**Background**

Robotics laboratories need a stationary upper-body humanoid to record and replay human work at benches. An operator steers it remotely. It stands on a lifting stand that staff roll between rooms.

**Goals**

- 31 driven axes in trunk, neck, arms and five-fingered hands, plus the lift.
- 1 kg in each hand at any reach, held without time limit when the forearm is level.
- Shoulder to fingertip: at least 650 mm. Each fingertip presses with at least 5 N.
- Trunk, neck and arm joints turn at 250°/s or more.
- The trunk bows at least 60° forward with both hands loaded and arms stretched out, and the robot does not tip.
- Lift travel of at least 380 mm within 30 s. Play in the lift lets the shoulders rock at most 8 mm each way.
- 4 h of work on one charge.

**Constraints**

- 100 robots a year.
- Parts cost about €25,000 a robot; at most €15,000 in total for dies and moulds.
- Crown at most 1,550 mm high with the lift down. Base within 700 x 700 mm, for 800 mm doorways. Mass at most 85 kg.
- Dry rooms, air up to 35 °C.
- Supply 46.2 V DC at full charge, to suit the laboratories' chargers.
- An emergency stop removes motor power within 3 s, whatever the software does. The trunk must not fall.
- No leads may hang loose where they can catch.
- It carries devices already chosen: a stereo camera (124.5 x 30.5 x 26.5 mm, lenses 63 mm apart), a vision computer (103 x 90 x 34 mm) in the head, and a motion computer with a 75 mm square screw pattern.

---

### What the loads ask

I divide the 31 axes into three at the waist, two at the neck, seven in each arm and six in each hand.

The masses are estimates: torso 11.5 kg, neck and head 1.5 kg, each arm 4.4 kg. The load sits 90 mm beyond the wrist.

- **Elbow, forearm level:** 9.81 x (1 x 0.365 + 0.5 x 0.35 + 0.9 x 0.17 + 1.1 x 0.04) = 7.2 N m.
- **Shoulder, arm stretched out:** the same sum from the shoulder gives about 17 N m.
- **Waist pitch, deep bow, both arms stretched out:** 9.81 x (11.5 x 0.21 + 1.5 x 0.53 + 10.8 x 0.324 + 2 x 1.75) = about 100 N m.
- **Tipping in that bow:** 100 / (76 x 9.81) puts the centre of gravity 134 mm forward.

### Where the layout could have gone otherwise

| Choice | Taken | Alternative | Why it loses |
|---|---|---|---|
| Lift | three nested sections, 333 mm closed | two sections | 380 travel + 80 between pads + 22 at the ends = 482 mm; crown at 1,552 mm, just over the limit |
| Joint drive | hollow strain wave module, 51:1 | planetary, 9:1 | 28.5 N m needs 3.2 N m from the motor instead of 0.56, in the same 80 mm diameter |
| Wrist pitch | module in the forearm, crank and link | module on the pitch axis | reaches 62.5 mm to one side instead of 28 |
| Finger drive | linear servos in the palm | tendons from the forearm | a tendon 10 mm off a wrist axis moves 9.6 mm over 55°, nearly the finger's whole 11.2 mm stroke |
| Battery | in the chest | in the stand | its 7 x 3.5 mm supply cable would have to flex at the waist |

The chest battery has a price: 5.6 kg x 9.81 x 0.227 m = 12.5 N m more at the waist in a level bow.

### One module, nineteen times

Each module has a frameless motor, a reducer on a crossed roller bearing, a wire tube and a drive board. Motor and output have separate angle sensors.

| Type | Joints | Diameter x length, mm | Rated / peak, N m |
|---|---|---|---|
| A | waist | 80 x 68.5; 86.5 with brake | 28.5 / 89 |
| B | shoulder pitch, roll | 64 x 64 | 25 / 60 |
| C | shoulder yaw, elbow, forearm | 64 x 54 | 6.5 / 17.5 |
| E | wrist, neck | 38 x 43 | 2.1 / 6.4 |

These ratings work the reducers harder than industrial catalogues do. That keeps the arms light, but the life it costs is still open. A size 14 at 50:1 is usually listed at 5 to 7 N m rated and 35 to 46 at a momentary peak, far below type B's 25 and 60. A broken one drops an arm or the trunk, so the maker must confirm these torques, or the shoulders need a larger reducer; life tests must then set when they are changed.

The wrist carries 9.81 x (1 x 0.093 + 0.5 x 0.07) = 1.3 N m, within its 2.1. Its crank and cross both have 15 mm arms. At 55° the effective arm falls to 8.6 mm and the link carries about 150 N.

A radial dowel clocks each size 14 or 17 module in its socket. At 60 N m and 27 mm radius, a 4 mm dowel takes 2,220 N. It bears on 2.6 mm of socket wall, so the pressure is 214 MPa. 6061 yields near 275 MPa, which is too close; the sockets in arms and trunk are therefore 7075.

Waist roll and pitch, neck pitch, elbow and wrist roll are held at both ends: the output bearing on one side, a ball bearing on the module's cover on the other.

### Keeping the trunk up and the stand still

Waist roll and pitch have spring-applied brakes. 3 N m x 51 = 153 N m exceeds the 100 N m of the bow, but the load passes through a reducer with an 89 N m peak, so here too the arms must be drawn in. Waist pitch needs a larger module, link and yoke, for over 34 N m rated and well over 100 peak; a bow held for long must rest on its brake. After the stop button is pressed, the drives have 2 s to lower the arms, which have no brakes. Then two switches in series open. Arms left up would fall, so relays on the control board must then short each arm's supply, and the motors brake through the diodes of their bridges; how slowly the arms sink is to be tested.

Two 4 mm screw stages lift 8 mm a turn, so 150 rpm gives 20 mm/s. The moving mass is about 34 kg, or 334 N. In the deep bow, 100 N m over 80 mm presses each pad row with 1,250 N. At a friction of 0.15 that adds 375 N, for about 710 N in all against 1,000 N rated. The worm gear locks itself.

Acetal pads run between the sections. Shims of 0.2 mm set 0.1 to 0.3 mm of play across each pair. At full lift the pad rows are 83 and 80 mm apart, so the shoulders rock 0.3 x (1,000/83 + 785/80) = 6.6 mm at worst.

The feet stand 250 mm ahead of and behind the column. The castors give as little as 110 mm, so the robot works only on its feet. A switch under each handwheel must block the drives until its foot is wound right down; this takes two more cores in the lift's cable.

The 560 x 200 x 20 mm deck weighs 6 kg in aluminium. In steel of that thickness it would add 11.5 kg to the 74 kg total and break the mass limit.

### Hands

A finger servo peaks at 150 N, on an arm of at least 5.7 mm, or 0.85 N m. A link curls the fingertip along with the finger. With the finger straight, this leaves 0.85 / (0.084 + 0.59 x 0.046) = 7.6 N at the tip. The thumb presses with 90 N x 9 mm / 54 mm = 15 N at its peak, and half of that steadily. Holding 1 kg between two faces at a friction of 0.5 takes 10 N, so the thumb's drive can pinch that load only for short times. The thumb needs a servo rated for well over 10 x 54 / 9 = 60 N, as the grip of bare nylon is still to be tested, and each finger one for 120 N, which gives 6.1 N; both may be slower.

### What 100 a year and €15,000 of tooling allow

There are 26 kinds of nylon piece. Even at €3,000 a mould they would cost €78,000, so they are printed. Three dies for the column sections should fit the budget.

| Pieces | Material | Process | What it asks of the shape |
|---|---|---|---|
| Waist, torso and arm structure | 7075-T6 | milled | bores reachable from few sides; opposite ears bored in line |
| Module housings, covers, caps, tubes | 7075-T6 | turned | steps that centre each part on the next |
| Rotor shafts | 42CrMo4 | turned, ground | grinding allowance on the journals |
| Deck, column plates | 6061-T6 | milled | flat plates |
| Beams, column sections | 6063-T6 | extruded, sawn | constant section, screw ports in it |
| Glide pads | acetal | milled | pressed studs, so pads can be changed |
| Back plate | 5052-H32 | laser cut | flat, with pressed-in nuts |
| Links, shims | stainless 304 | laser cut | flat |
| Covers, neck, fingers | PA12 | powder printed | large covers as 2.5 to 3 mm shells |

Motors, reducers, bearings, brakes, servos, lift drive, battery, castors and feet are bought.

### Leads through the joints

Flat 5 x 1.5 mm leads run from module to module through the wire tubes. Size 8 tubes are only 3.6 mm wide inside, so the hand's leads turn round the wrist journal under its cheek, and the head's rise in a groove behind the neck. Spare length lies in loops beside the waist and elbow bearings. The lift's cable coils in the column; I estimate only 5 mm to spare in the deepest bow with full roll, so its length must be worked out again.

### Building and servicing

1. Modules are built and tested on the bench.
2. The frame is bolted up. The column is gauged, shimmed, nested and fitted.
3. The waist goes on upward, then the torso frame, back plate and battery.
4. Neck, head and camera follow.
5. Each arm is built outward, so the leads from module to module can be plugged in as it grows.

A size 8 module has no cover screws and is changed whole.

### Check against the brief

| Target | Verdict |
|---|---|
| 31 axes plus lift | met: 19 modules + 12 hand servos = 31 |
| 1 kg, level forearm, no time limit | **missed**: elbow needs 7.2 N m, rated 6.5. Shoulder yaw meets the same load in some postures, and both arms stretched forward ask 34 N m of the waist pitch, rated 28.5. The thumb pinches steadily with 7.5 N, not 10. Short holds are within the peaks. Elbow and shoulder yaw need type B, 10 mm longer, and the elbow a fork as much wider |
| Reach 650 mm | met: 733 mm |
| Fingertip 5 N | met for short presses: 7.6 N at the servo's peak. **Missed** for steady ones: its rated force is half of that, which gives 3.8 N |
| 250°/s | 282°/s designed; to be tested under load, since the 121 W waist motor gives 24.6 N m at that speed, not 28.5. If it takes the motors' full 46 V, a pack down to 32.5 V leaves 199°/s, and they need a faster winding |
| 60° bow, loaded and stretched out | **missed**: range is 78°, but 60° needs about 91 N m against an 89 peak. Until the waist pitch module is enlarged, arms must be drawn in first |
| No tipping | met at rest on the feet: 134 of 250 mm; sudden stops to be tested |
| Lift 380 mm in 30 s | travel met: 420 mm. Time to be tested: 21 s at full speed, but the last 25 mm down is a creep, because the column closes over the plinth's ledge. A contact strip on the ledge must stop it, as a creep still crushes fingers. To leave room for the strip, the middle section must end 10 mm higher, and 420 - 2 x 10 = 400 mm of travel remain. At 32.5 V the 48 V motor makes only about 13.5 mm/s, or 28 s for 380 mm without the creep; a faster motor may be needed |
| Rocking 8 mm | met for play: 6.6 mm; bending to be tested |
| 4 h on a charge | to be tested: 1,172 Wh allows 293 W on average |
| Crown 1,550 mm | met: 1,403 mm, which leaves 147 mm for the changes to waist, torso and lift |
| Base 700 x 700 mm | met: about 595 x 580 mm, castors swung out |
| 85 kg | met: 74 kg, with 11 kg left for the larger modules |
| Air at 35 °C | to be tested; back cover and skull have vents, and the motion computer alone gives off up to 65 W |
| 46.2 V | met: 11 cells x 4.2 V |
| Stop within 3 s, trunk held | **missed** for the trunk; stop to be tested: 2 s designed. The pitch and roll brakes suffice with the arms drawn in, but yaw has none, so a bowed trunk with uneven arms can twist. It needs the braked module, 18 mm longer, with battery and shoulders raised as much to clear it |
| No loose leads | to be tested: the loops at waist, elbow and nape lie in narrow gaps, but not under covers; any that can be hooked needs one |
| Given devices | met: all three have seats. The camera's opening has 0.25 mm to spare all round, the vision computer sits on four screws, and the back plate has the 75 mm pattern |
| €25,000 a robot, €15,000 tooling | not costed: parts and dies must be priced first; printed covers, shared modules and a standard beam profile serve it |

The model that follows has none of these changes yet. The waist, elbow and shoulder yaw modules with the frames round them, hand servos, arm relays, foot switches, ledge strip, motor windings, shoulder reducers and reducer tests hold up its release.

design.py (build123d, millimetres) builds the pieces and their assembly, and ends with product, the parts list, where each made piece names the folder of its shop programs. Its other words: bodies: what moves as one, the first standing still; joins: how the copies of a body hold; joints: a tree, each at 0 in the pose drawn; stops: copies that meet at the end of a range; loops: pins that close a linkage; couples: gears, screws, belts and cables; cables: drawn only; order: each copy with the way it comes from, and how far; show: about six seconds of the product at work; yearly: how many are made in a year; spec: the ratings, loads, sizes and flows of such a product; drives: what moves each axis; tools: tool points with their payload. Part 1 of 4:

FILE: design.py
"""An upper-body humanoid with 31 driven axes on a lifting stand."""

import functools
import math
from bisect import bisect
from contextlib import contextmanager
from itertools import accumulate
from types import SimpleNamespace as Sizes

from build123d import *


X, Y, Z = Vector(1, 0, 0), Vector(0, 1, 0), Vector(0, 0, 1)
SIDES = {"left": 1, "right": -1}

# Metric screws: pitch, clearance hole, counterbore, cap head, countersunk head, key
SCREW = {m: Sizes(pitch=p, clear=c, bore=b, head=h, sunk=s, key=k) for m, p, c, b, h, s, k in (
    (1.6, 0.35, 1.8, 3.3, 3, 3.6, 1.5), (2, 0.4, 2.4, 4.3, 3.8, 4.48, 1.5), (2.5, 0.45, 2.9, 5.1, 4.5, 5.6, 2),
    (3, 0.5, 3.4, 6.2, 5.5, 6.72, 2.5), (4, 0.7, 4.5, 7.8, 7, 8.96, 3), (5, 0.8, 5.5, 9.5, 8.5, 11.2, 4),
    (6, 1, 6.6, 11, 10, 13.44, 5), (8, 1.25, 9, 14.5, 13, 17.92, 6))}
CLINCH_HOLE = 4.2
SPARE_HOLE = 2.2    # the small holes on the links' outsides, for clips and covers
LEAD_IN = 0.4    # chamfer at seats and spigots
SLIP = 0.04      # on the diameter of a spigot in its bore
BOND = 0.06      # on the diameter of a bonded seat
TIGHT = 0.02     # on the diameter of a press fit; a bearing's rings get half of it at most
SLIDING = 0.01   # on the diameter of a bearing's outer ring in an H7 seat
OVERSIZE = 0.01  # on the diameter of an m6 dowel
FLOAT = 0.2      # behind the second bearing of a pair, so that no stack of lengths jams them


# ---------------------------------------------------------------- sketches and holes

def at(origin, z=Z, x=None):
    """A place: its origin, and the ways of its z and x."""
    z = Vector(z).normalized()
    return Location(Plane(origin, x_dir=x or (Y if abs(z.X) > 0.9 else X - z * z.X), z_dir=z))


def polar(r, angle):
    return r * math.cos(math.radians(angle)), r * math.sin(math.radians(angle))


def circle_of(r, count, z=0, start=0, way=Z):
    """Places on a bolt circle about z."""
    return [at((*polar(r, start + k * 360 / count), z), way) for k in range(count)]


def radial(r, z, angles=(0, 90, 180, 270)):
    """Places on a cylinder about z that look outward."""
    return [at((*polar(r, a), z), (*polar(1, a), 0), Z) for a in angles]


def moved(place, places):
    return [place * p for p in places]


def both_sides(half):
    """A whole outline from its half at positive u."""
    return [*half, *((-c[0], *c[1:]) for c in reversed(half) if c[0])]


def outline(corners, plane=Plane.XY):
    """A face through corners (u, v) or (u, v, radius of the rounding there)."""
    points, ends = [Vector(*c[:2]) for c in corners], []
    for k, (corner, p) in enumerate(zip(corners, points)):
        a, b = (points[k - 1] - p).normalized(), (points[(k + 1) % len(points)] - p).normalized()
        r, half = corner[2] if len(corner) > 2 else 0, math.radians(a.get_angle(b)) / 2
        ends.append((p + a * (r / math.tan(half)), p + (a + b).normalized() * (r / math.sin(half) - r), p + b * (r / math.tan(half))) if r else (p, None, p))
    edges = []
    for (start, middle, end), following in zip(ends, ends[1:] + ends[:1]):
        edges += [Edge.make_three_point_arc(start, middle, end)] if middle else []
        edges += [Edge.make_line(end, following[0])] if (end - following[0]).length > 1e-5 else []
    return plane * Face(Wire(edges))


def belt(circles, plane=Plane.XY):
    """A face inside a band drawn round circles (u, v, r): r = 0 is a corner, r < 0 a hollow."""
    lines, solid = [], [c for c in circles if c[2] >= 0]
    if sum(a[0] * b[1] - a[1] * b[0] for a, b in zip(solid, solid[1:] + solid[:1])) < -1e-6:
        circles = circles[::-1]
    for (u, v, r), (u2, v2, r2) in zip(circles, circles[1:] + circles[:1]):
        angle = math.degrees(math.atan2(v2 - v, u2 - u) - math.acos((r - r2) / math.hypot(u2 - u, v2 - v)))
        lines.append((Vector(u, v) + Vector(*polar(r, angle)), Vector(u2, v2) + Vector(*polar(r2, angle)), angle))
    edges = []
    for (u, v, r), before, after in zip(circles, lines[-1:] + lines[:-1], lines):
        swept = (after[2] - before[2]) % 360 - 360 * (r < 0)
        edges += [Edge.make_three_point_arc(before[1], Vector(u, v) + Vector(*polar(r, before[2] + swept / 2)), after[0])] if r else []
        edges.append(Edge.make_line(after[0], after[1]))
    return plane * Face(Wire(edges))


def disc(u, v, r, plane=Plane.XY):
    return plane * Face(Wire.make_circle(r, Plane((u, v, 0))))


def oblong(u0, u1, v0, v1, r=0, plane=Plane.XY):
    return outline([(u0, v0, r), (u1, v0, r), (u1, v1, r), (u0, v1, r)], plane)


def xy(z):
    return Plane.XY.offset(z)


def xz(y):
    return Plane((0, y, 0), x_dir=X, z_dir=-Y)


def yz(x):
    return Plane.YZ.offset(x)


def push(faces, way, mode=Mode.ADD):
    """Extrudes faces along the vector way."""
    extrude(faces, amount=way.length, dir=way.normalized(), mode=mode)


def cut(faces, way):
    push(faces, way, Mode.SUBTRACT)


def keep(faces, way):
    push(faces, way, Mode.INTERSECT)


def turn(corners, mode=Mode.ADD):
    """Revolves a half section (radius, z) about z."""
    revolve(outline(corners, Plane.XZ), Axis.Z, mode=mode)


def ring(inner, outer, z0, z1, edge=0):
    """The half section of a ring, with its four edges chamfered."""
    if not edge:
        return [(inner, z0), (outer, z0), (outer, z1), (inner, z1)]
    bore = [(inner + edge, z1), (inner, z1 - edge), (inner, z0 + edge), (inner + edge, z0)] if inner else [(0, z1), (0, z0)]
    return [(outer - edge, z0), (outer, z0 + edge), (outer, z1 - edge), (outer - edge, z1), *bore]


def sink(places, steps):
    """Cuts a round hole of steps (radius, depth) under each place."""
    tool = Solid.revolve(outline([(0, -steps[0][1]), *((r, -d) for r, d in steps), *([(0, -steps[-1][1])] if steps[-1][0] else [])], Plane.XZ), 360, Axis.Z)
    with Locations(*places):
        add(tool, mode=Mode.SUBTRACT)


def drill(places, d, depth):
    sink(places, [(d / 2, 0), (d / 2, depth)])


def blind(places, d, depth):
    """A drilled hole with its point."""
    sink(places, [(d / 2, 0), (d / 2, depth), (0, depth + 0.3 * d)])


def seat(places, d, depth):
    """A bored seat with a lead-in."""
    sink(places, [(d / 2 + LEAD_IN, 0), (d / 2, LEAD_IN), (d / 2, depth)])


def tap(places, m, depth):
    """A blind thread over its deeper core hole."""
    core, deep = round((m - SCREW[m].pitch) * 20) / 40, depth + 2 * SCREW[m].pitch
    sink(places, [(m / 2, 0), (m / 2, depth), (core, depth), (core, deep), (0, deep + 0.6 * core)])


def clear(places, m, depth):
    drill(places, SCREW[m].clear, depth)


def counterbore(places, m, depth, above):
    """For cap screws whose heads bear at the places; the recess rises by above."""
    s = SCREW[m]
    sink(places, [(s.bore / 2, -above), (s.bore / 2, 0), (s.clear / 2, 0), (s.clear / 2, depth)])


def countersink(places, m, depth, above=0.5):
    """For countersunk screws whose heads end at the places."""
    s = SCREW[m]
    sink(places, [(s.sunk / 2 + above, -above), (s.clear / 2, (s.sunk - s.clear) / 2), (s.clear / 2, depth)])


def under(places, depth):
    return [p * Pos(0, 0, -depth) for p in places]


# ---------------------------------------------------------------- sculpted bodies

def section(z, x, y0, y1, n):
    """The outline at height z: x to each side, y0 to y1 deep. n: 2 an ellipse, 3 full, 6 nearly square."""
    y, half, edges = (y0 + y1) / 2, (y1 - y0) / 2, []
    for side in (1, -1):
        turns = [k * math.pi / 200 for k in range(201)]
        fine = [Vector(side * x * abs(math.sin(t)) ** (2 / n) * (0 < k < 200), y + half * math.copysign(abs(math.cos(t)) ** (2 / n), math.cos(t)), z) for k, t in enumerate(turns)]
        run = [0, *accumulate((b - a).length for a, b in zip(fine, fine[1:]))]
        spots = [(bisect(run, s := run[-1] * k / 14) - 1, s) for k in range(1, 14)]
        points = [fine[0], *(fine[i] + (fine[i + 1] - fine[i]) * ((s - run[i]) / (run[i + 1] - run[i])) for i, s in spots), fine[-1]]
        edges.append(Edge.make_spline(points, [X * (side * way * run[-1] / 14) for way in (1, -1)], parameters=list(range(15)), scale=False))
    return Wire(edges)


def even(rows, count):
    """Rows at even steps, on curves that pass through the given ones and never overshoot them."""
    steps = [math.hypot(b[0] - a[0], max(abs(v - u) for u, v in zip(a[1:4], b[1:4]))) for a, b in zip(rows, rows[1:])]
    rates = [[(v - u) / h for u, v in zip(a, b)] for a, b, h in zip(rows, rows[1:], steps)]
    slopes = [rates[0], *([2 * p * q / (p + q) if p * q > 0 else 0 for p, q in zip(a, b)] for a, b in zip(rates, rates[1:])), rates[-1]]
    out = []
    for i in range(count):
        s, k = i * sum(steps) / (count - 1), 0
        while k < len(steps) - 1 and s > steps[k]:
            s, k = s - steps[k], k + 1
        t, h = s / steps[k], steps[k]
        out.append([(1 + 2 * t) * (1 - t) ** 2 * a + t * (1 - t) ** 2 * h * p + t * t * (3 - 2 * t) * b + t * t * (t - 1) * h * q for a, b, p, q in zip(rows[k], rows[k + 1], slopes[k], slopes[k + 1])])
    return out


@functools.cache
def body(rows, wall=0, ends=(1, -1)):
    """A smooth solid along z through rows (z, x, y0, y1, n). With wall: the room inside it, whose ends are shifted by ends."""
    rows = even(rows, 14)
    if wall:
        near = [(rows[max(k - 1, 0)], rows[min(k + 1, len(rows) - 1)]) for k in range(len(rows))]
        thick = [[wall * min(math.hypot(1, (b[i] - a[i]) / (b[0] - a[0])), 2.2) for i in (1, 2, 3)] for a, b in near]
        z0, z1 = rows[0][0], rows[-1][0]
        rows = [(r[0] + ends[0] + (ends[1] - ends[0]) * (r[0] - z0) / (z1 - z0), r[1] - t[0], r[2] + t[1], r[3] - t[2], r[4]) for r, t in zip(rows, thick)]
    return Solid.make_loft([section(*r) for r in rows])


def drop(u0, v0, r0, u1, v1, r1, plane):
    """A teardrop: the band round two circles."""
    return belt([(u0, v0, r0), (u1, v1, r1)], plane)


# ---------------------------------------------------------------- parts list, joints and order of assembly

PIECES, MAKERS, PLACES, BODIES = {}, {}, {}, {"stand": []}
FRAMES = {"stand": Location()}    # from the upright robot with hanging arms to each body as it stands
JOINS, JOINTS, COUPLES, LOOPS, STOPS, DRIVES, TOOLS, CABLES = ([] for _ in range(8))
STEPS = [[]]

ALLOY, PLATE, EXTRUDED, NYLON = "aluminium 7075-T6", "aluminium 6061-T6", "aluminium 6063-T6", "PA12"
FINISH = {ALLOY: "polished aluminium", PLATE: "aluminium", EXTRUDED: "aluminium", NYLON: "#1c1c1e plastic"}


def made(name, maker, material, *sizes, finish=None, **more):
    PIECES[name] = {"folder": name.lower().replace(" ", "_"), "material": material, "finish": finish or FINISH[material], **more}
    MAKERS[name] = functools.partial(maker, *sizes)
    return name


def bought(name, sold_as, maker, *sizes, **more):
    PIECES[name] = {"bought": sold_as, **more}
    MAKERS[name] = functools.partial(maker, *sizes)
    return name


def threads(places, m, depth):
    """The tapped holes of a bought part."""
    return [{"male": False, "d": m, "pitch": SCREW[m].pitch, "from": p.position, "to": (p * Pos(0, 0, -depth)).position} for p in places]


def point(body, p):
    return (FRAMES[body] * Pos(*Vector(p))).position


def heading(body, v):
    return (point(body, v) - point(body, (0, 0, 0))).normalized()


def axis_of(place):
    return (place * Pos(0, 0, 1)).position - place.position


def copy(piece, body, place):
    PLACES.setdefault(piece, []).append(FRAMES[body] * place)
    name = f"{piece}-{len(PLACES[piece])}"
    BODIES.setdefault(body, []).append(name)
    return name


def step(names, body=None, way=None, travel=40):
    """way: the side from which they come, or a list of moves from their place outward."""
    moves = {"path": [heading(body, v) * v.length for v in way]} if isinstance(way, list) else {"from": heading(body, way), "travel": travel} if way else {}
    STEPS[-1].append({"put": names, **moves})
    return names


def put(piece, body, place, way=None, travel=40):
    """One copy, which comes from the side way."""
    return step([copy(piece, body, place)], body, way, travel)[0]


def put_all(piece, body, places, travel=None, way=None):
    """Copies that each come along their own axis; those of one direction in one step."""
    lots, names = {}, []
    for p in places:
        names.append(copy(piece, body, p))
        lots.setdefault(tuple(round(v, 6) for v in way or axis_of(p)), []).append(names[-1])
    for side, lot in lots.items():
        step(lot, body, side, travel or 40)
    return names


@contextmanager
def group(name, body=None, way=None, travel=80):
    """What is put inside is built on the bench first, and comes as one."""
    STEPS.append([])
    yield
    steps = STEPS.pop()
    STEPS[-1].append({"group": name, "steps": steps})
    step(["@" + name], body, way, travel)


def joint(name, on, moves, centre, way, limits=None, stands=0, kind="hinge", **more):
    """limits and stands count from the upright pose; the joint's own zero is where it stands."""
    centre, way = Vector(centre), Vector(way).normalized()
    frame = at(centre, way)
    FRAMES[moves] = FRAMES[on] * frame * (Pos(0, 0, stands) if kind == "slide" else Rot(0, 0, stands)) * frame.inverse()
    span = {"range": [round(v - stands, 2) for v in limits]} if limits else {}
    JOINTS.append({"name": name, "type": kind, "on": on, "moves": moves, "at": point(on, centre), "axis": heading(on, way), **span, **more})


def flip(s, v):
    """A point or direction on the left (s = 1), or its image on the right (s = -1)."""
    v = Vector(v)
    return Vector(s * v.X, v.Y, v.Z)


def handed(s, place, even="x"):
    """The same for a place. The piece is symmetric, or mirrored, along its own x or y."""
    p = Plane(place)
    return at(flip(s, p.origin), flip(s, p.z_dir), flip(s, p.x_dir) * (s if even == "x" else 1))


def sided(name, maker, material, s, **more):
    """A piece that has a left and a right kind."""
    return made(f"{name} {'left' if s > 0 else 'right'}", maker, material, s, **more)


def mirrored(s):
    if s < 0:
        mirror(about=Plane.YZ, mode=Mode.REPLACE)


def cable(d, *runs):
    """runs: (body, corner, corner, ...) in the upright pose. Each corner is bent as widely as its legs allow, up to a limit that grows with d."""
    corners = [(body, point(body, p)) for body, *points in runs for p in points]
    legs = [b - a for (_, a), (_, b) in zip(corners, corners[1:])]
    bends = [0, *(math.tan(math.radians(a.get_angle(b)) / 2) for a, b in zip(legs, legs[1:])), 0]
    room = [leg.length / max(a + b, 0.01) for leg, a, b in zip(legs, bends, bends[1:])]
    through = [[*corners[0], legs[0].normalized()]]
    for k, (body, p) in enumerate(corners[1:-1], 1):
        back = 0.98 * bends[k] * min(room[k - 1], room[k], 3.3 * d / min(bends[k], 1) ** 2 if bends[k] else 0)
        ends = [[body, p + leg.normalized() * (way * back), leg.normalized()] for leg, way in ((legs[k - 1], -1), (legs[k], 1))]
        through += [e for e in ends[:1 + (back > 0.5)] if (e[1] - through[-1][1]).length > 0.8]
    through = [e for e in through if (e[1] - corners[-1][1]).length > 0.8] + [[*corners[-1], legs[-1].normalized()]]
    CABLES.append({"d": d, "finish": "black rubber", "through": through})


def copies(piece):
    shape = MAKERS[piece]()
    return [place * shape for place in PLACES[piece]]


# ---------------------------------------------------------------- standard parts

def make_cap_screw(m, length):
    s = SCREW[m]
    with BuildPart() as screw:
        turn([(0, -length), (m / 2, -length), (m / 2, 0), (s.head / 2, 0), (s.head / 2, m), (0, m)])
        cut(outline([polar(s.key / 3 ** 0.5, 60 * k) for k in range(6)], xy(m)), -Z * 0.55 * m)
    return screw.part


def make_sunk_screw(m, length):
    s = SCREW[m]
    with BuildPart() as screw:
        turn([(0, -length), (m / 2, -length), (m / 2, (m - s.sunk) / 2), (s.sunk / 2, 0), (0, 0)])
        cut(outline([polar(0.8 * s.key / 3 ** 0.5, 60 * k) for k in range(6)]), -Z * 0.4 * m)
    return screw.part


def make_clinch_nut():
    with BuildPart() as nut:
        turn([(1.5, -0.9), (CLINCH_HOLE / 2, -0.9), (CLINCH_HOLE / 2, 0), (3.15, 0), (3.15, 1.5), (1.5, 1.5)])
    return nut.part


def make_tapping_screw(length):
    with BuildPart() as screw:
        turn([(0, -length), (0.3, -length), (1.45, 2.3 - length), (1.45, 0), (2.8, 0), (2.8, 2.4, 1.2), (0, 2.4)])
        cut([oblong(-1.4, 1.4, -0.35, 0.35, 0, xy(2.4)), oblong(-0.35, 0.35, -1.4, 1.4, 0, xy(2.4))], -Z * 1.2)
    return screw.part


def make_ring(inner, outer, z0, z1):
    with BuildPart() as part:
        turn(ring(inner, outer, z0, z1))
    return part.part


def make_pin(d, length):
    with BuildPart() as pin:
        turn(ring(0, d / 2, 0, length, d / 10))
    return pin.part


def make_pull_dowel(d, length):
    """Ground to m6, for a reamed hole of size d. Its outer end, with the thread for the puller, is at z = 0."""
    with BuildPart() as dowel:
        turn(ring(0, (d + OVERSIZE) / 2, -length, 0, d / 10))
        drill([Pos()], 2.5, 6)
    return dowel.part


def screws(body, places, m, length, sunk=False, travel=None):
    """Class 12.9, countersunk ones 10.9; all are set with medium threadlocker."""
    name = f"{'Countersunk' if sunk else 'Cap'} screw M{m:g}x{length:g}"
    bought(name, f"{'ISO10642' if sunk else 'ISO4762'} M{m:g}x{length:g}", make_sunk_screw if sunk else make_cap_screw, m, length, finish="blackened steel")
    return put_all(name, body, places, travel or length + 2 * m + 2)


def tapping_screws(body, places, length=9.5):
    return put_all(bought(f"Tapping screw 2.9x{length:g}", f"TAPPING 2.9x{length:g}", make_tapping_screw, length, finish="blackened steel"), body, places, length + 6)


def pins(body, places, d, length, travel=None):
    name = bought(f"Pin {d:g}x{length:g}", f"ISO2338 {d:g}x{length:g}", make_pin, d, length)
    return put_all(name, body, places, travel or length + 4)


BEARINGS = {"6804": (20, 32, 7, 23.8), "6802": (15, 24, 5, 17.9), "688": (8, 16, 5, 10.6)}    # bore, outside, width, inner ring


def bearing(kind, inner_body, outer_body, place, way=None, travel=20):
    bore, outside, width, split = BEARINGS[kind]
    inner = bought(f"Bearing {kind} inner ring", f"BEARING {kind}", make_ring, bore / 2, split / 2, 0, width)
    outer = bought(f"Bearing {kind} outer ring", f"BEARING {kind}", make_ring, split / 2 + 0.05, outside / 2, 0, width)
    return step([copy(inner, inner_body, place), copy(outer, outer_body, place)], outer_body, way, travel)


# ---------------------------------------------------------------- joint modules
# Each is built about z with its output face at z = 0

RATIO = 51    # 102 and 100 teeth, with the circular spline as the output
FRAME_SIZES = {
    "17": Sizes(rim=40, body=34, race=31, teeth=21.6, pilot=18, out_r=26.5, out_m=4, outs=8, gear_r=36, gear_m=3, gears=6, gear_screw=25,
                inner=8, spline=6.5, outer=17, boss=2, shield=3.5, flange=6.5, bearing="6804", stator=31, air=19, winding=3.5, gap=1.5,
                bore=8, flat=9.2, tube=7.5, way=6.5, rings=3.2, ledge=25.5, skirt=31, board=1.6, room=5.4, lid=2, side_m=4, seal=True, socket_r=17,
                dowel=5, dowel_length=12, dowel_at=90, lead_r=26, notch=13.5, notch_r=20, phases_d=4.8,
                grams=dict(races=(105, 150), gear=(68, 30, 42))),
    "14": Sizes(rim=32, body=27, race=25, teeth=17.8, pilot=14, out_r=21.5, out_m=3, outs=8, gear_r=28.75, gear_m=2.5, gears=8, gear_screw=20,
                inner=7, spline=5, outer=14, boss=1.5, shield=3, flange=5.5, bearing="6802", stator=25, air=15, winding=2.5, gap=2,
                bore=6, flat=6.9, tube=5.5, way=4.7, rings=3.2, ledge=20, skirt=25, board=1.6, room=5.4, lid=2, side_m=3, seal=True, socket_r=11.8,
                dowel=4, dowel_length=10, dowel_at=270, lead_r=21, notch=13.5, notch_r=15, phases_d=4.8,
                grams=dict(races=(55, 85), gear=(32, 15, 22))),
    "8": Sizes(rim=19, body=15, race=14.6, teeth=10.2, pilot=7, out_r=12.4, out_m=2, outs=4, gear_r=17, gear_m=1.6, gears=4, gear_screw=14,
               inner=4.5, spline=3.5, outer=9.5, boss=1, shield=2.5, flange=4, bearing="688", stator=13, air=8.5, winding=1.5, gap=1,
               bore=2.9, flat=3.6, tube=2.6, way=1.8, rings=2, ledge=12.2, skirt=13.2, board=1, room=4.5, lid=1.5, side_m=2, seal=False,
               dowel=2, dowel_length=6, dowel_at=292.5, lead_r=11.3, notch=5, notch_r=9.5, phases_d=2.4,
               grams=dict(races=(16, 26), gear=(8, 5, 7)))}
COVER_M, COVER_SCREW, BRAKE_M, BRAKE_R, BRAKE_SCREW = 2, 12, 3, 21.5, 20
BRAKE_DISCS, DISC_THICK, DISC_PITCH = 2, 2, 4.2
PILOT, PILOT_PLAY = 1.2, 0.01    # height of the steps that centre the reducer, and their play on the diameter
DOWEL_DEPTH, PHASES_AT = 7, 67.5    # of a radial dowel in a housing or hub; angle of the hole for the motor's leads


def module_sizes(name, size, motor, brake, rated, peak, watts, grams):
    m = Sizes(name=name, size=size, motor=motor, brake=brake, rated=rated, peak=peak, watts=watts, motor_grams=grams, **vars(FRAME_SIZES[size]))
    bore, outside, m.wide, split = BEARINGS[m.bearing]
    m.journal, m.seat, m.collar = bore / 2, outside / 2, round(split / 2 - 0.2, 1)
    m.fit, m.shaft = m.seat - TIGHT / 4, m.journal + TIGHT / (4 if m.seal else 5)    # N6 and k5
    m.shield_at = m.outer + m.boss
    m.housing_at = m.shield_at + m.shield
    m.shoulder = m.housing_at + m.flange
    m.motor_at = m.outer + m.wide + m.gap
    m.web_at = m.motor_at + motor + 1
    m.bay_at = m.web_at + m.wide + 1
    m.side_at = (m.web_at + m.bay_at) / 2
    m.rings_at = m.bay_at + brake + 0.3
    m.board_at = m.rings_at + m.rings + (1.5 if m.seal else 1.2)
    m.journals = (m.inner + 0.5, m.outer + m.wide), (m.web_at, m.rings_at + m.rings / 2)
    m.lid_at = m.board_at + m.board + m.room
    m.length = m.lid_at + m.lid
    m.out_holes = circle_of(m.out_r, m.outs, start=180 / m.outs)
    m.gear_holes = circle_of(m.gear_r, m.gears, start=0 if m.seal else 45)
    m.head_at = m.shoulder - 0.5 - m.gear_screw
    m.cover_holes = circle_of((m.ledge + m.skirt) / 2, 4, -m.length, 0, -Z) if m.seal else []
    m.side_angles = [a for a in range(0, 360, 45 if m.seal else 90) if a != m.dowel_at]
    m.lead_angles = (225, 315) if m.seal else (270,)    # two sockets, so that the leads run from module to module; size 8 has a soldered tail
    m.phases = Pos(*polar((m.seat + m.ledge) / 2 + 0.2, PHASES_AT))
    m.brake_holes = circle_of(BRAKE_R, 4, -m.bay_at - brake + 3.5, 22.5, -Z) if brake else []
    return m


# name, gear size, motor length, brake length, rated and peak torque, rated output, grams of stator and rotor
A = module_sizes("A", "17", 20, 0, 28.5, 89, 121, (175, 42))
AB = module_sizes("A braked", "17", 20, 18, 28.5, 89, 121, (175, 42))
B = module_sizes("B", "14", 22, 0, 25, 60, 110, (140, 34))
C = module_sizes("C", "14", 12, 0, 6.5, 17.5, 27, (58, 14))
E = module_sizes("E", "8", 10, 0, 2.1, 6.4, 10, (16, 6))
JOINT_SPEED = 282
SOCKETS = {}    # for each module: where a lead leaves its board (0), or a point so far behind its cover


def dowel_place(m, z):
    """The outer end of the radial dowel that clocks a housing or hub in its socket and carries the torque; the screws only hold it in."""
    return radial(m.body - DOWEL_DEPTH + m.dowel_length, z, [m.dowel_at])[0]


def dowel_hole(m, place):
    """Reamed through the socket's wall, and blind in the housing or hub."""
    blind([place * Pos(0, 0, 8)], m.dowel, m.dowel_length + 8)


def key_pin(m):
    """Size 8 has no room for a radial dowel: a pin stands in the housing's flange, half of it in the socket's face. The place is the pin's free end."""
    return Pos(*polar(m.gear_r, m.dowel_at), -m.shoulder - m.dowel_length / 2)


def key_pin_hole(m, place):
    blind([place * key_pin(m) * Pos(0, 0, m.dowel_length / 2)], m.dowel, m.dowel_length / 2 + 1)


def dowel(body, holder, m, place):
    name = bought(f"Pull dowel {m.dowel}x{m.dowel_length}", f"hardened pull dowel DIN 7979 D {m.dowel}x{m.dowel_length}", make_pull_dowel, m.dowel, m.dowel_length, material="steel", finish="steel")
    JOINS.append([*put_all(name, body, [place], m.dowel_length + 10), holder, "press"])


def make_housing(m):
    stack_end, c = m.motor_at + m.motor - m.winding, LEAD_IN
    with BuildPart() as housing:
        turn([(m.stator + c, -m.housing_at), (m.rim - c, -m.housing_at), (m.rim, -m.housing_at - c), (m.rim, -m.shoulder + c), (m.rim - c, -m.shoulder),
              (m.body - SLIP / 2, -m.shoulder), (m.body - SLIP / 2, -m.lid_at + c), (m.body - SLIP / 2 - c, -m.lid_at),
              (m.skirt + c, -m.lid_at), (m.skirt, -m.lid_at + c), (m.skirt, -m.board_at), (m.ledge, -m.board_at), (m.ledge, -m.bay_at),
              (m.seat - 1, -m.bay_at), (m.seat - 1, 1 - FLOAT - m.bay_at), (m.fit, 1 - FLOAT - m.bay_at), (m.fit, -m.web_at - c), (m.fit + c, -m.web_at),
              (m.stator - 1, -m.web_at), (m.stator - 1, -stack_end), (m.stator, -stack_end), (m.stator, -m.housing_at - c)])
        drill(under(m.gear_holes, m.housing_at), m.gear_m, m.flange)
        tap(radial(m.body, -m.side_at, m.side_angles), m.side_m, 1.5 * m.side_m + 1.5)
        drill([m.phases * Pos(0, 0, -m.web_at)], m.phases_d, m.wide + 1)
        if m.seal:
            tap(under(m.cover_holes, m.length - m.board_at), COVER_M, 3.5)
            dowel_hole(m, dowel_place(m, -m.side_at))
        else:
            drill([key_pin(m) * Pos(0, 0, m.dowel_length / 2 + m.flange)], m.dowel, m.flange)
        if m.brake:
            drill(under(m.brake_holes, m.brake - 3.5), BRAKE_M, m.wide + 1)
    return housing.part


def make_shield(m):
    """Carries the front rotor bearing. Its spigot enters the housing and its step the flexspline's flange, so that motor and reducer are in line."""
    hub, back, c = min(m.seat + 2.5, m.teeth - 1.1), m.housing_at + 1.5, LEAD_IN
    step_r, rim_at = m.race + 0.4 - PILOT_PLAY / 2, m.shield_at + PILOT
    with BuildPart() as shield:
        turn([(m.seat - 1, 1 - m.outer), (hub, 1 - m.outer), (hub, -m.shield_at), (step_r - 0.2, -m.shield_at), (step_r, -m.shield_at - 0.2), (step_r, -rim_at), (m.rim, -rim_at),
              (m.rim, -m.housing_at), (m.stator - PILOT_PLAY / 2, -m.housing_at), (m.stator - PILOT_PLAY / 2, -back + c), (m.stator - PILOT_PLAY / 2 - c, -back),
              (m.fit + c, -back), (m.fit, -back + c), (m.fit, -m.outer), (m.seat - 1, -m.outer)])
        clear(under(m.gear_holes, rim_at), m.gear_m, m.shield - PILOT)
    return shield.part


def make_rotor_shaft(m, to_grind=0):
    (front, collar), (rear, back), r, c = *m.journals, m.shaft + to_grind, 0.3
    flat = lambda z: oblong(m.flat, m.rim, -m.rim, m.rim, 0, xy(z))
    with BuildPart() as shaft:
        turn([(m.bore, -front), (r - c, -front), (r, -front - c), (r, -collar), (m.collar, -collar), (m.collar, -rear), (r, -rear),
              (r, -back + c), (r - c, -back), (m.bore, -back)])
        cut(flat(-m.outer - FLOAT), Z * m.outer)
        if m.brake:
            cut(flat(-m.bay_at - 2.5), -Z * back)
    return shaft.part


def make_wire_tube(m):
    """Turns with the output, guards the leads and brings the output angle to the board."""
    top, low, end, c = m.inner - (3 if m.seal else 2), m.inner - 0.5, m.lid_at - 0.5, 0.3
    r = m.pilot - BOND / 4
    with BuildPart() as tube:
        turn([(m.way + c, -top), (r, -top), (r, -low + c), (r - c, -low), (m.tube, -low),
              (m.tube, -end), (m.way + c, -end), (m.way, c - end), (m.way, -top - c)])
    return tube.part


def make_cover(m, journal):
    """Clamps the board on its ledge, and is notched where the plugs go in; the second kind has a journal for a support bearing. Its outer face is at z = 0."""
    fit, rim, end, c = m.skirt + (-SLIP if m.seal else 1.5 * TIGHT) / 2, m.lid + m.room, -0.5 - m.wide, LEAD_IN
    middle = [(m.collar, 0), (m.collar, -0.5), (m.shaft, -0.5), (m.shaft, end + c), (m.shaft - c, end), (m.tube, end)] if journal else [(m.tube, 0)]
    with BuildPart() as cover:
        turn([(m.tube, m.lid), (m.ledge, m.lid), (m.ledge, rim), (fit - 0.3, rim), (fit, rim - 0.3), (fit, m.lid - FLOAT), (m.body - 0.1, m.lid - FLOAT),
              (m.body - 0.1, c), (m.body - 0.1 - c, 0), *middle])
        if m.seal:
            countersink(moved(Pos(0, 0, m.length), m.cover_holes), COVER_M, rim)
        cut([Rot(0, 0, a) * oblong(m.notch_r, m.rim, -m.notch / 2, m.notch / 2, 3.2 if m.seal else 2.2) for a in m.lead_angles], Z * rim)
    return cover.part


def make_drive_board(m):
    with BuildPart() as board:
        turn(ring(m.tube + 0.5, m.skirt - 0.2, 0, m.board))
        if m.seal:
            drill(circle_of((m.ledge + m.skirt) / 2, 4, m.board), 2.2, m.board)
    return board.part


def make_stator(m):
    z0, z1, w, r = -m.motor_at, -m.motor_at - m.motor, m.winding, m.stator - BOND / 2
    with BuildPart() as stator:
        turn([(m.air + 0.8, z0, 1), (r - 1.4, z0, 1), (r - 1.4, z0 - w), (r, z0 - w), (r, z1 + w), (r - 1.4, z1 + w), (r - 1.4, z1, 1), (m.air + 0.8, z1, 1),
              (m.air + 0.8, z1 + w), (m.air, z1 + w), (m.air, z0 - w), (m.air + 0.8, z0 - w)])
    return stator.part


def make_magnet_rotor(m):
    return make_ring(m.collar + BOND / 2, m.air - 0.4, -m.motor_at - m.motor + m.winding - 0.5, -m.motor_at - m.winding + 0.5)


def race_track(m, r):
    """The vee in which the crossed rollers run."""
    deep, middle = (1.5, m.inner - 2.2) if m.seal else (0.7, m.inner - 1.2)
    return [(r, -middle + deep), (r + deep, -middle), (r, -middle - deep)]


def pilot_wall(m):
    """Of the spigots that centre the circular spline in the inner ring and the flexspline in the outer."""
    return 1.2 if m.seal else 0.7


def make_inner_race(m):
    top = [(m.race - 1.2, 0), (m.race - 1.2, -3), (m.race, -3)] if m.seal else [(m.race, 0)]
    with BuildPart() as race:
        turn([(m.pilot, 0), *top, *race_track(m, m.race), (m.race, -m.inner), (m.pilot - 1, -m.inner), (m.pilot - 1, 0.5 - m.inner), (m.pilot, 0.5 - m.inner)])
        turn(ring(m.teeth - 0.2, m.teeth + pilot_wall(m), -m.inner, PILOT + 0.1 - m.inner), Mode.SUBTRACT)
        clear(m.out_holes, m.out_m, m.inner)
    return race.part


def make_outer_race(m):
    r = m.race + 0.05
    top = [(r, -3), (m.race + 0.7, -3), (m.race + 0.7, -1)] if m.seal else [(r, -0.5)]
    with BuildPart() as race:
        turn([*top, (m.rim - 0.5, top[-1][1]), (m.rim, top[-1][1] - 0.5), (m.rim, -m.outer), (r, -m.outer), *race_track(m, r)[::-1]])
        turn(ring(m.race, m.race + 0.2 + pilot_wall(m), -m.outer, PILOT + 0.1 - m.outer), Mode.SUBTRACT)
        counterbore(under(m.gear_holes, m.head_at), m.gear_m, m.outer, m.head_at)
    return race.part


def make_circular_spline(m):
    with BuildPart() as spline:
        turn(ring(m.teeth, m.race - 0.3, -m.inner - m.spline, -m.inner))
        turn(ring(m.teeth, m.teeth + pilot_wall(m) - PILOT_PLAY / 2, -m.inner, PILOT - m.inner))
        drill(under(m.out_holes, m.inner), m.out_m, m.spline)
    return spline.part


def make_flexspline(m):
    r, wall, floor = m.teeth - 0.05, 0.45, 0.3 - m.shield_at
    bore, spigot, back = m.race + 0.4, m.race + 0.2 + pilot_wall(m) - PILOT_PLAY / 2, -m.shield_at - PILOT
    with BuildPart() as hat:
        turn([(r - wall, -m.inner - 0.3), (r, -m.inner - 0.3), (r, floor + wall), (bore, floor + wall), (bore, PILOT - m.outer), (spigot, PILOT - m.outer), (spigot, -m.outer),
              (m.rim, -m.outer), (m.rim, back), (bore, back), (bore, floor), (r - wall, floor)])
        clear(under(m.gear_holes, m.outer), m.gear_m, m.boss + PILOT)
    return hat.part


def flatted_bore(m):
    """Of a hub that the rotor shaft drives by its flat; it is bonded against end thrust."""
    return disc(0, 0, m.journal + BOND / 3) - oblong(m.flat + BOND / 3, m.rim, -m.rim, m.rim)


def make_wave_generator(m):
    r, top, low = m.teeth - 0.55, -m.inner - 0.5, -m.inner - m.spline
    with BuildPart() as wave:
        turn([(0, top), (r, top), (r, low), (m.collar, low), (m.collar, -m.outer), (0, -m.outer)])
        cut(flatted_bore(m), -Z * m.outer)
    return wave.part


def disc_places(m):
    """The backs of the brake's discs; a loose plate lies between them."""
    return [2.2 - m.bay_at - m.brake + k * DISC_PITCH for k in range(BRAKE_DISCS)]


def make_brake(m):
    z0, z1 = -m.bay_at, -m.bay_at - m.brake + 0.5
    with BuildPart() as brake:
        turn(ring(m.journal + 3.5, m.ledge - 0.5, z1, z0))
        for z in disc_places(m):
            turn(ring(m.journal, BRAKE_R - 3.5, z - 0.2, z + DISC_THICK + 0.2), Mode.SUBTRACT)
        counterbore(m.brake_holes, BRAKE_M, m.brake - 3.5, 3.5)
        drill([m.phases * Pos(0, 0, z0)], m.phases_d, m.brake)
    return brake.part


def make_brake_disc(m):
    with BuildPart() as lining:
        turn(ring(0, m.journal + 3, disc_places(m)[0], -m.bay_at - 3))
        for z in disc_places(m):
            turn(ring(0, BRAKE_R - 4, z, z + DISC_THICK))
        cut(flatted_bore(m), -Z * m.length)
    return lining.part


def make_motor_ring(m):
    return make_ring(m.journal + BOND / 2, m.journal + (3 if m.seal else 2), 0, m.rings)


def make_output_ring(m):
    """On the wire tube's end. It faces the back of the board and the motor's ring the front, so that each has its own sensor."""
    return make_ring(m.tube + BOND / 2, m.tube + 2.4, 0, 2.4)


def module(name, m, case, output, place, journal=False, way=None, travel=None, drives=None):
    """One actuator: its housing on the body case, its output face on the body output. The joint of that name is already listed."""
    n, kind, rotor, front = m.size, m.name[0], name + " rotor", axis_of(place)
    own = next(j for j in JOINTS if j["name"] == name)
    FRAMES[rotor] = FRAMES[case]
    JOINTS.append({"name": rotor, "type": "hinge", "on": case, "moves": rotor, "at": point(case, place.position), "axis": own["axis"]})
    reducer = f"strain wave reducer unit, size {n}, 50:1 hat type, on its crossed roller bearing {2 * m.pilot:g}x{2 * m.rim:g}x{m.outer:g}"
    motor = f"frameless brushless motor {2 * m.stator:g}x{m.motor:g}, 46 V {m.watts} W"
    steel, far = dict(material="bearing steel 100Cr6", finish="steel"), m.length + 10
    with group(name + " module", case, way, travel or far + 10):
        housing = put(made(f"Housing {m.name}", make_housing, ALLOY, m), case, place)
        rear = bearing(m.bearing, rotor, case, place * Pos(0, 0, -m.web_at - m.wide), front, far)
        stator = put(bought(f"Stator {kind}", motor, make_stator, m, material="copper", finish="copper", grams=m.motor_grams[0]), case, place, front, far)
        with group(name + " rotor", case, front, far):
            shaft = put(made(f"Rotor shaft {m.name}", make_rotor_shaft, "alloy steel 42CrMo4", m, finish="blackened steel"), rotor, place)
            magnets = put(bought(f"Magnet rotor {kind}", motor, make_magnet_rotor, m, material="steel", finish="blackened steel", grams=m.motor_grams[1]), rotor, place, -front, far)
        with group(name + " shield", case, front, 30):
            shield = put(made(f"Bearing shield {n}", make_shield, ALLOY, m), case, place)
            ahead = bearing(m.bearing, rotor, case, place * Pos(0, 0, -m.outer - m.wide), -front, 15)
        # The reducer comes with its circular spline and flexspline screwed to the bearing's rings; those small screws are left out
        spline, flexspline, wave, inner, outer = step([
            copy(bought(f"Circular spline {n}", reducer, make_circular_spline, m, grams=m.grams["gear"][0], threads=threads(under(m.out_holes, m.inner), m.out_m, m.spline), **steel), output, place),
            copy(bought(f"Flexspline {n}", reducer, make_flexspline, m, grams=m.grams["gear"][1], **steel), case, place),
            copy(bought(f"Wave generator {n}", reducer, make_wave_generator, m, grams=m.grams["gear"][2], **steel), rotor, place),
            copy(bought(f"Output bearing {n} inner ring", reducer, make_inner_race, m, grams=m.grams["races"][0], **steel), output, place),
            copy(bought(f"Output bearing {n} outer ring", reducer, make_outer_race, m, grams=m.grams["races"][1], material=steel["material"], finish="black paint"), case, place)], case, front, 25)
        screws(case, moved(place, under(m.gear_holes, m.head_at)), m.gear_m, m.gear_screw)
        if m.seal:    # drawn unfitted: it is squeezed 14%
            seal = bought(f"Output seal {n}", f"rotary lip seal {2 * m.race - 2.4:g}x{2 * m.race + 1.4:g}x2 NBR", make_ring, m.race - 1.4, m.race + 0.8, -3, -1, material="rubber NBR", finish="black rubber", grams=1)
            JOINS.append([put(seal, case, place, front, 10), outer, "press"])
        tube = put(made(f"Wire tube {m.name}", make_wire_tube, ALLOY, m), output, place, front, far)
        if m.brake:
            sold = "spring-applied twin-disc brake 50x17.5, 24 V 6 W, 3 N m"
            _, lining = step([copy(bought("Brake", sold, make_brake, m, grams=160, material="steel", finish="zinc steel"), case, place),
                              copy(bought("Brake disc", sold, make_brake_disc, m, grams=24, material="steel", finish="blackened steel"), rotor, place)], case, -front, 35)
            screws(case, moved(place, m.brake_holes), BRAKE_M, BRAKE_SCREW)
            JOINS.append([lining, shaft, "glue"])
        rings = place * Pos(0, 0, -m.rings_at - m.rings)
        fast = put(bought(f"Motor encoder ring {n}", f"multipole encoder magnet ring, bore {2 * m.journal:g}", make_motor_ring, m, grams=m.journal / 3 if m.seal else 0.7, material="steel", finish="dark grey plastic"), rotor, rings, -front, 20)
        board = put(made(f"Drive board {n}", make_drive_board, "FR4", m, finish="green plastic"), case, place * at((0, 0, -m.board_at), -Z), -front, 15)
        slow = put(bought(f"Output encoder ring {n}", f"diametral encoder magnet ring, bore {2 * m.tube:g}", make_output_ring, m, grams=round(m.tube / 4, 1), material="steel", finish="dark grey plastic"),
                   output, place * Pos(0, 0, 0.5 - m.lid_at), -front, 10)
        lid, back = made(f"{'Journal' if journal else 'Rear'} cover {n}", make_cover, ALLOY, m, journal), place * Pos(0, 0, -m.length)
        if journal and not m.seal:    # the small support bearing is pressed on by its inner ring while the cover lies on an anvil
            with group(name + " cover", case, -front, 20):
                cover = put(lid, case, back)
                JOINS.append([bearing(m.bearing, case, output, back * Pos(0, 0, -0.5 - m.wide), -front)[0], cover, "press"])
        else:
            cover = put(lid, case, back, -front, 20)
        if m.seal:
            screws(case, moved(place, m.cover_holes), COVER_M, COVER_SCREW, sunk=True)
        else:    # no room for screws: a bead of silicone keeps the board from turning, and the module is changed as a whole
            pin = pins(case, [place * key_pin(m) * at((0, 0, m.dowel_length), -Z)], m.dowel, m.dowel_length)
            JOINS.extend([[board, housing, "glue"], [cover, housing, "press"], [*pin, housing, "press"]])
    JOINS.extend([[stator, housing, "glue"], [magnets, shaft, "glue"], [wave, shaft, "glue"], [rear[0], shaft, "press"], [rear[1], housing, "press"],
                  [ahead[0], shaft, "press"], [ahead[1], shield, "press"], [tube, inner, "glue"], [fast, shaft, "glue"], [slow, tube, "glue"]])
    geared = output == own["moves"]
    COUPLES.append({"follows": rotor, "drive": name, "ratio": RATIO if geared else -RATIO, "between": [wave, spline if geared else flexspline], "unit": True})
    DRIVES.append({"joint": drives or name, "by": [stator, magnets], "rated": m.rated, "peak": m.peak, "speed": JOINT_SPEED, "brake": bool(m.brake)})
    SOCKETS[name] = lambda k, back: (place * Pos(*polar(m.lead_r, m.lead_angles[k]), -m.length - back if back else -m.board_at - m.board)).position
    return cover


# ---------------------------------------------------------------- stand

BEAM, BEAM_LENGTH, BEAM_X, BEAM_LOW = 80, 400, 240, 131    # 80 x 80 profile, slot 8
SLOT, CORE_DEPTH = 20, 24
BEAM_MID, BEAM_TOP = BEAM_LOW + BEAM / 2, BEAM_LOW + BEAM
DECK_DEPTH, DECK_THICK = 200, 20
DECK = BEAM_TOP + DECK_THICK
FOOT_Y, FOOT_TOP, LOCK_NUT_Z, WHEEL_Z = 250, 236, 70, 213
CASTOR_Y, CASTOR_TRAIL, CASTOR_R, CASTOR_HIGH, CASTOR_PLATE = 135, 25, 31.5, 78, 15
CORNERS = [(sx, sy) for sx in (1, -1) for sy in (1, -1)]
DECK_SCREWS = [at((sx * (BEAM_X + dx), sy * y, 11)) for sx, sy in CORNERS for dx in (-SLOT, SLOT) for y in (40, 80)]
BLOCK_SCREWS = [at((sx * SLOT, 40, sz * SLOT), Y) for sx, sz in CORNERS]
PLATE_SCREWS = [at((sx * SLOT, sy * 18, -6), -Z) for sx, sy in CORNERS]
CASTOR_SCREWS = [at((sx * 26, sy * 40, -CASTOR_PLATE), -Z) for sx, sy in CORNERS]
BRACKET_SCREWS = [p for z in (-SLOT, SLOT) for p in (at((42, 6, z), Y, X), at((6, 42, z), X, Y))]
PLINTH_SCREWS = [at((sx * 86, sy * 80, 8)) for sx, sy in CORNERS]
HANDLE = at((0, 18, 24))


def beam_section():
    h = BEAM / 2
    slot = both_sides([(4.1, h + 1), (4.1, h - 4.3), (10, h - 4.3), (10, h - 7), (4.5, h - 12.3)])
    arm = [(13.2, 13.2), (13.2, 26), (7.5, 31.5), (7.5, 37), (-7.5, 37), (-7.5, 31.5), (-13.2, 26)]
    face = oblong(-h, h, -h, h, 3) - outline([tuple(Vector(*p).rotate(Axis.Z, 90 * k))[:2] for k in range(4) for p in arm])
    return face - [Rot(0, 0, 90 * k) * Pos(dx, 0) * outline(slot) for k in range(4) for dx in (-SLOT, SLOT)] - [disc(sx * SLOT, sy * SLOT, 3.4) for sx, sy in CORNERS]


def make_beam():
    with BuildPart() as beam:
        push(beam_section(), Z * BEAM_LENGTH)
        drill([at((sx * SLOT, sy * SLOT, z), way) for sx, sy in CORNERS for z, way in ((0, -Z), (BEAM_LENGTH, Z))], 8, CORE_DEPTH)
    return beam.part


def make_slot_nut():
    with BuildPart() as nut:
        push(outline(both_sides([(3.9, -1.5), (3.9, -4.3), (9.5, -4.3), (9.5, -6.8), (4.8, -11.3)]), yz(-10)), X * 20)
        drill([at((0, 0, 0))], 8, 12)
    return nut.part


def make_corner_bracket():
    with BuildPart() as bracket:
        push(outline([(0, 0), (78, 0), (78, 6), (6, 78), (0, 78)], xy(-39)), Z * 78)
        cut(oblong(6, 90, 6, 90, 3, xy(-35.5)), Z * 71)
        for z in (-SLOT, SLOT):
            cut(drop(22, z, 4.5, 42, z, 4.5, xz(0)), Y * 6)
            cut(drop(22, z, 4.5, 42, z, 4.5, yz(0)), X * 6)
            drill([at((62, 6, z), Y), at((6, 62, z), X)], 9, 6)
    return bracket.part


def make_deck():
    with BuildPart() as deck:
        push(oblong(-BEAM_X - BEAM / 2, BEAM_X + BEAM / 2, -DECK_DEPTH / 2, DECK_DEPTH / 2, 8), Z * DECK_THICK)
        counterbore(DECK_SCREWS, 8, 11, 9)
        drill(moved(Pos(0, 0, DECK_THICK - 8), PLINTH_SCREWS), 8, DECK_THICK)
    return deck.part


def make_end_block():
    nose, h = FOOT_Y - BEAM_LENGTH / 2, BEAM / 2
    with BuildPart() as block:
        push(belt([(-h, 0, 0), (h, 0, 0), (0, nose, h)], xy(-h)), Z * BEAM)
        sink([at((0, nose, h))], [(8.5, 0), (8.5, 48), (8, 48), (8, BEAM)])
        counterbore(BLOCK_SCREWS, 8, 40, 60)
    return block.part


def make_castor_plate():
    with BuildPart() as plate:
        push(oblong(-36, 36, -52, 52, 6), -Z * CASTOR_PLATE)
        counterbore(PLATE_SCREWS, 8, 6, 9)
        drill(CASTOR_SCREWS, 6, CASTOR_PLATE)
    return plate.part

def make_castor_top():
    with BuildPart() as top:
        push(oblong(-34, 34, -48, 48, 6), -Z * 4)
        turn([(0, -4), (25, -4), (25, -8), (6, -8), (6, -14.1), (10, -14.1), (10, -16), (0, -16)])
        clear(moved(Pos(0, 0, CASTOR_PLATE - 4), CASTOR_SCREWS), 6, 4)
    return top.part


def make_castor_fork():
    axle = CASTOR_R - CASTOR_HIGH
    with BuildPart() as fork:
        push(belt([(-24, -11, 2.9), (CASTOR_TRAIL, axle, 13), (34, -20, 6), (24, -11, 2.9)], yz(-20)), X * 40)
        cut(oblong(-40, 70, -80, -14, 0, yz(-16)), X * 32)
        drill([at((0, 0, -8))], 12.2, 7)
        push(disc(CASTOR_TRAIL, axle, 4, yz(-20)), X * 40)
        for s in (1, -1):
            push(outline([(CASTOR_TRAIL + u, axle + v) for u, v in (polar(8, 60 * k) for k in range(6))], yz(20 * s)), X * 6 * s)
    return fork.part


def make_castor_wheel():
    with BuildPart() as wheel:
        turn([(4.05, -15.8), (10, -15.8), (10, -11), (23, -11), (23, -14), (CASTOR_R, -14, 5), (CASTOR_R, 14, 5), (23, 14), (23, 11), (10, 11), (10, 15.8), (4.05, 15.8)])
    return wheel.part


def make_foot():
    with BuildPart() as foot:
        turn([(0, 0), (40, 0, 1), (40, 8, 2), (27, 9, 3), (21, 23, 16), (8, 26), (8, FOOT_TOP), (0, FOOT_TOP)])
        push(outline([polar(13.8, 60 * k) for k in range(6)], xy(24)), Z * 12)
    return foot.part


def make_lock_nut():
    with BuildPart() as nut:
        push(outline([polar(13.85, 60 * k) for k in range(6)]), Z * 14.8)
        turn([(8, 0), (12, 0), (14, 1.5), (14, 13.3), (12, 14.8), (8, 14.8)], Mode.INTERSECT)
    return nut.part


def make_handwheel():
    with BuildPart() as wheel:
        turn([(8, 0), (13, 0), (13, 12), (24, 12), (25, 13), (25, 23), (24, 24), (8, 24)])
        drill([HANDLE], 6, 12)
        drill(radial(13, 6, [0]), 5, 6)
    return wheel.part


def make_set_screw():
    with BuildPart() as screw:
        turn([(0, 0), (2.5, 0), (2.5, -4.2), (1.7, -5), (0, -5)])
        cut(outline([polar(1.44, 60 * k) for k in range(6)]), -Z * 2)
    return screw.part


def frame():
    beam = made("Beam", make_beam, EXTRUDED)
    nut = bought("Slot nut M8", "T-slot nut M8, slot 8", make_slot_nut, material="steel", finish="zinc steel", threads=threads([at((0, 0, -1.5))], 8, 9.8))
    brackets = [at((sx * (BEAM_X - BEAM / 2), sy * BEAM / 2, BEAM_MID), Z * -sx * sy, X * -sx) for sx, sy in CORNERS]
    plates = [at((sx * BEAM_X, sy * CASTOR_Y, BEAM_LOW), Z, X * sy) for sx, sy in CORNERS]
    deck = Pos(0, 0, BEAM_TOP)
    nuts = [at(p.position - axis_of(p) * grip, axis_of(p), X if abs(axis_of(p).Y) > 0.5 else Y) for places, grip in (
        (moved(deck, DECK_SCREWS), 11), ([b * p for b in brackets for p in BRACKET_SCREWS], 6), ([c * p for c in plates for p in PLATE_SCREWS], 6)) for p in places]
    put(beam, "stand", at((-BEAM_LENGTH / 2, 0, BEAM_MID), X))
    put_all(nut, "stand", [p for p in nuts if abs(axis_of(p).Y) > 0.5], BEAM_LENGTH + 10, X)
    for s in (1, -1):
        put(beam, "stand", at((s * BEAM_X, -BEAM_LENGTH / 2, BEAM_MID), Y), X * s)
    put_all(nut, "stand", [p for p in nuts if abs(axis_of(p).Y) < 0.5], BEAM_LENGTH + 10, Y)
    bracket = bought("Corner bracket", "die-cast corner bracket 78x78x78, slot 8", make_corner_bracket, material="aluminium A380", finish="aluminium")
    put_all(bracket, "stand", brackets, 90, Z)
    screws("stand", [b * p for b in brackets for p in BRACKET_SCREWS], 8, 16, travel=100)
    put(made("Deck", make_deck, PLATE), "stand", deck, Z)
    screws("stand", moved(deck, DECK_SCREWS), 8, 20)
    put_all(made("Castor plate", make_castor_plate, PLATE), "stand", plates, 20, -Z)
    screws("stand", [c * p for c in plates for p in PLATE_SCREWS], 8, 16)
    sold = "swivel castor 63 mm, 100 kg"
    for k, plate in enumerate(plates, 1):
        top = plate * Pos(0, 0, -CASTOR_PLATE)
        axle = top * at((0, CASTOR_TRAIL, CASTOR_R - CASTOR_HIGH), X)
        joint(f"castor {k} swivel", "stand", f"castor {k}", top.position, Z)
        joint(f"castor {k} roll", f"castor {k}", f"castor wheel {k}", axle.position, X)
        step([copy(bought("Castor top", sold, make_castor_top, material="steel", finish="zinc steel"), "stand", top),
              copy(bought("Castor fork", sold, make_castor_fork, material="steel", finish="black paint"), f"castor {k}", top),
              copy(bought("Castor wheel", sold, make_castor_wheel, material="PA6", finish="black plastic"), f"castor wheel {k}", axle)], "stand", -Z, 20)
    screws("stand", [c * p * Pos(0, 0, 4) for c in plates for p in CASTOR_SCREWS], 6, 16)
    blocks = [at((sx * BEAM_X, sy * BEAM_LENGTH / 2, BEAM_MID), Z, X * sy) for sx, sy in CORNERS]
    for block, (_, sy) in zip(blocks, CORNERS):
        put(made("End block", make_end_block, PLATE), "stand", block, Y * sy)
    screws("stand", [b * p for b in blocks for p in BLOCK_SCREWS], 8, 60)
    # Each foot is wound up 46 mm to set the castors down, and locked by running its nut up to the block; it has no joint here
    foot = bought("Levelling foot", "levelling foot M16x200, pad 80", make_foot, material="stainless steel 304", finish="chrome",
                  threads=[{"male": True, "d": 16, "pitch": 2, "from": [0, 0, FOOT_TOP], "to": [0, 0, 36]}])
    feet = [Pos(sx * BEAM_X, sy * FOOT_Y, 0) for sx, sy in CORNERS]
    for k, place in enumerate(feet, 1):
        with group(f"foot {k}", "stand", -Z, 120):
            put(foot, "stand", place)
            put(bought("Lock nut M16", "ISO4032 M16", make_lock_nut), "stand", place * Pos(0, 0, LOCK_NUT_Z), Z, 180)
    wheels = [p * Pos(0, 0, WHEEL_Z) for p in feet]
    names = put_all(made("Handwheel", make_handwheel, PLATE), "stand", wheels, 30)
    put_all(bought("Set screw M5x5", "ISO4026 M5x5", make_set_screw), "stand", [w * radial(13, 6, [0])[0] for w in wheels], 30)
    JOINS.extend([pin, wheel, "press"] for pin, wheel in zip(pins("stand", [w * HANDLE * Pos(0, 0, -12) for w in wheels], 6, 28), names))


# ---------------------------------------------------------------- lifting column

LIFT_STROKE, LIFT_STANDS, LIFT_PITCH = 420, 226, 4
PLINTH, PLINTH_FLOOR, COLUMN_PLATE = 26, 12, 100
COLUMN_LOW = DECK + PLINTH
WALL, GLIDE, SHIM, STUD_X, STUD_Z, STUD_HOLE = 3, 2.2, 0.2, 45, 11, 5.1
# half width, corner bevel, length, height of its lower end with the lift right down
INNER, MIDDLE, OUTER = (62, 13, 315, COLUMN_LOW), (67.5, 11, 333, COLUMN_LOW), (73, 4, 326, COLUMN_LOW + 7)
TOP = OUTER[3] + OUTER[2] + LIFT_STANDS    # underside of the top plate; the body's heights count from here
INNER_PORT, OUTER_PORT, TIE_X, TIE_LOW, CARRIER = 49.5, 67, 42, 320, 12
CARRIER_LOW = MIDDLE[3] + MIDDLE[2] - CARRIER - 1
PORT_SCREWS = [at((sx * INNER_PORT, sy * INNER_PORT, 7), -Z) for sx, sy in CORNERS]
MOTOR_SCREWS = [at((x, sy * 33, PLINTH_FLOOR + 4)) for x in (-8, 20) for sy in (1, -1)]
CAP_SCREWS = [at((sx * OUTER_PORT, sy * OUTER_PORT, 10)) for sx, sy in CORNERS]
TUBE_SCREWS = circle_of(24.5, 4, 10, 45)
ADAPTER_SCREWS = [at((sx * 87, sy * 68, 0), -Z) for sx, sy in CORNERS]
PEDESTAL_SCREWS = [at((sx * 72, sy * 57, 0)) for sx, sy in CORNERS]
CARRIER_SCREWS = radial(MIDDLE[0], MIDDLE[2] - CARRIER / 2 - 1)
INLET = at((OUTER[0], 0, 18.5), X)
LIFT_LEAD = (0, 44)
TERMINALS = Pos(39, 22, PLINTH_FLOOR)
TERMINAL_SCREWS = [TERMINALS * Pos(0, y, 3) for y in (-11, 11)]


def bevelled(h, c, plane=Plane.XY):
    return outline([p for k in range(4) for p in (tuple(Vector(*q).rotate(Axis.Z, 90 * k))[:2] for q in ((h, h - c), (h - c, h)))], plane)


def column_section(sizes):
    h, c, _, _ = sizes
    inside, port = {INNER: (27, INNER_PORT), MIDDLE: (c - 1, 0), OUTER: (13.4, OUTER_PORT)}[sizes]
    lines = [Rot(0, 0, 90 * k) * outline([(x - 0.8, h + 0.2), (x, h - 0.6), (x + 0.8, h + 0.2)]) for k in range(4) for x in (34 - h, h - 34)]
    return bevelled(h, c) - bevelled(h - WALL, inside) - lines - [disc(sx * port, sy * port, 2.1) for sx, sy in CORNERS if port]


def stud_holes(h, z):
    return [p * Pos(0, y, 0) for p in radial(h, z) for y in (-STUD_X, STUD_X)]


def make_column_section(sizes):
    h, _, length, _ = sizes
    with BuildPart() as tube:
        push(column_section(sizes), Z * length)
        if sizes != INNER:
            drill(stud_holes(h, STUD_Z), STUD_HOLE, WALL + 0.5)
        if sizes != OUTER:
            drill(stud_holes(h, length - STUD_Z - (14 if sizes == MIDDLE else 0)), STUD_HOLE, WALL + 0.5)
        if sizes == MIDDLE:
            countersink(CARRIER_SCREWS, 4, WALL + 0.5)
        else:
            port, z, way = (INNER_PORT, 0, -Z) if sizes == INNER else (OUTER_PORT, length, Z)
            drill([at((sx * port, sy * port, z), way) for sx, sy in CORNERS], 5, 18)
    return tube.part


def glide_outline():
    return oblong(-9, 9, -STUD_X - 3.5, STUD_X + 3.5, 3)


def make_glide():
    """Its studs are pressed into the wall, through its shim. It is changed when worn."""
    with BuildPart() as pad:
        push(glide_outline(), -Z * GLIDE)
        chamfer(pad.faces().sort_by(Axis.Z)[0].edges(), 0.8)
        push([disc(0, y, STUD_HOLE / 2 + 0.04) for y in (-STUD_X, STUD_X)], Z * (WALL - 0.2))
    return pad.part


def make_glide_shim():
    """Sets the column's play: the sections are gauged, and each pad takes none, one or two, so that 0.1 to 0.3 is left across two opposite pads"""
    with BuildPart() as shim:
        push(glide_outline(), Z * SHIM)
        drill([at((0, y, SHIM)) for y in (-STUD_X, STUD_X)], STUD_HOLE + 0.3, SHIM)
    return shim.part


def glide_on(section, body, place):
    """place: on the section's wall, looking into it."""
    back, way = place * Pos(0, 0, -SHIM), -axis_of(place)
    put(made("Glide shim", make_glide_shim, "stainless steel 304", finish="steel"), body, back, way, 6)
    JOINS.append([put(made("Glide pad", make_glide, "acetal (POM)", finish="dark grey plastic"), body, back, way, 6), section, "press"])


def make_plinth():
    with BuildPart() as plinth:
        push(bevelled(COLUMN_PLATE, 8), Z * 8)
        push(bevelled(OUTER[0], 5), Z * PLINTH)
        cut(outline([(*p, 7) for k in range(4) for p in (tuple(Vector(*q).rotate(Axis.Z, 90 * k))[:2] for q in ((57, 30), (30, 57)))], xy(PLINTH_FLOOR)), Z * PLINTH)
        countersink(PLINTH_SCREWS, 8, 8)
        counterbore(PORT_SCREWS, 5, PLINTH, 7)
        drill(under(MOTOR_SCREWS, 4), 5, PLINTH_FLOOR)
        drill(under(TERMINAL_SCREWS, 3), 3, PLINTH_FLOOR)
        drill([INLET], 8, 17)
    return plinth.part


def make_inlet():
    with BuildPart() as socket:
        turn([(0, -13), (3.25, -13), (3.25, -8), (4, -8), (4, 0), (5, 0), (5, 2), (2.8, 2), (2.8, -7), (1, -7), (1, 1), (0, 1)])
    return socket.part
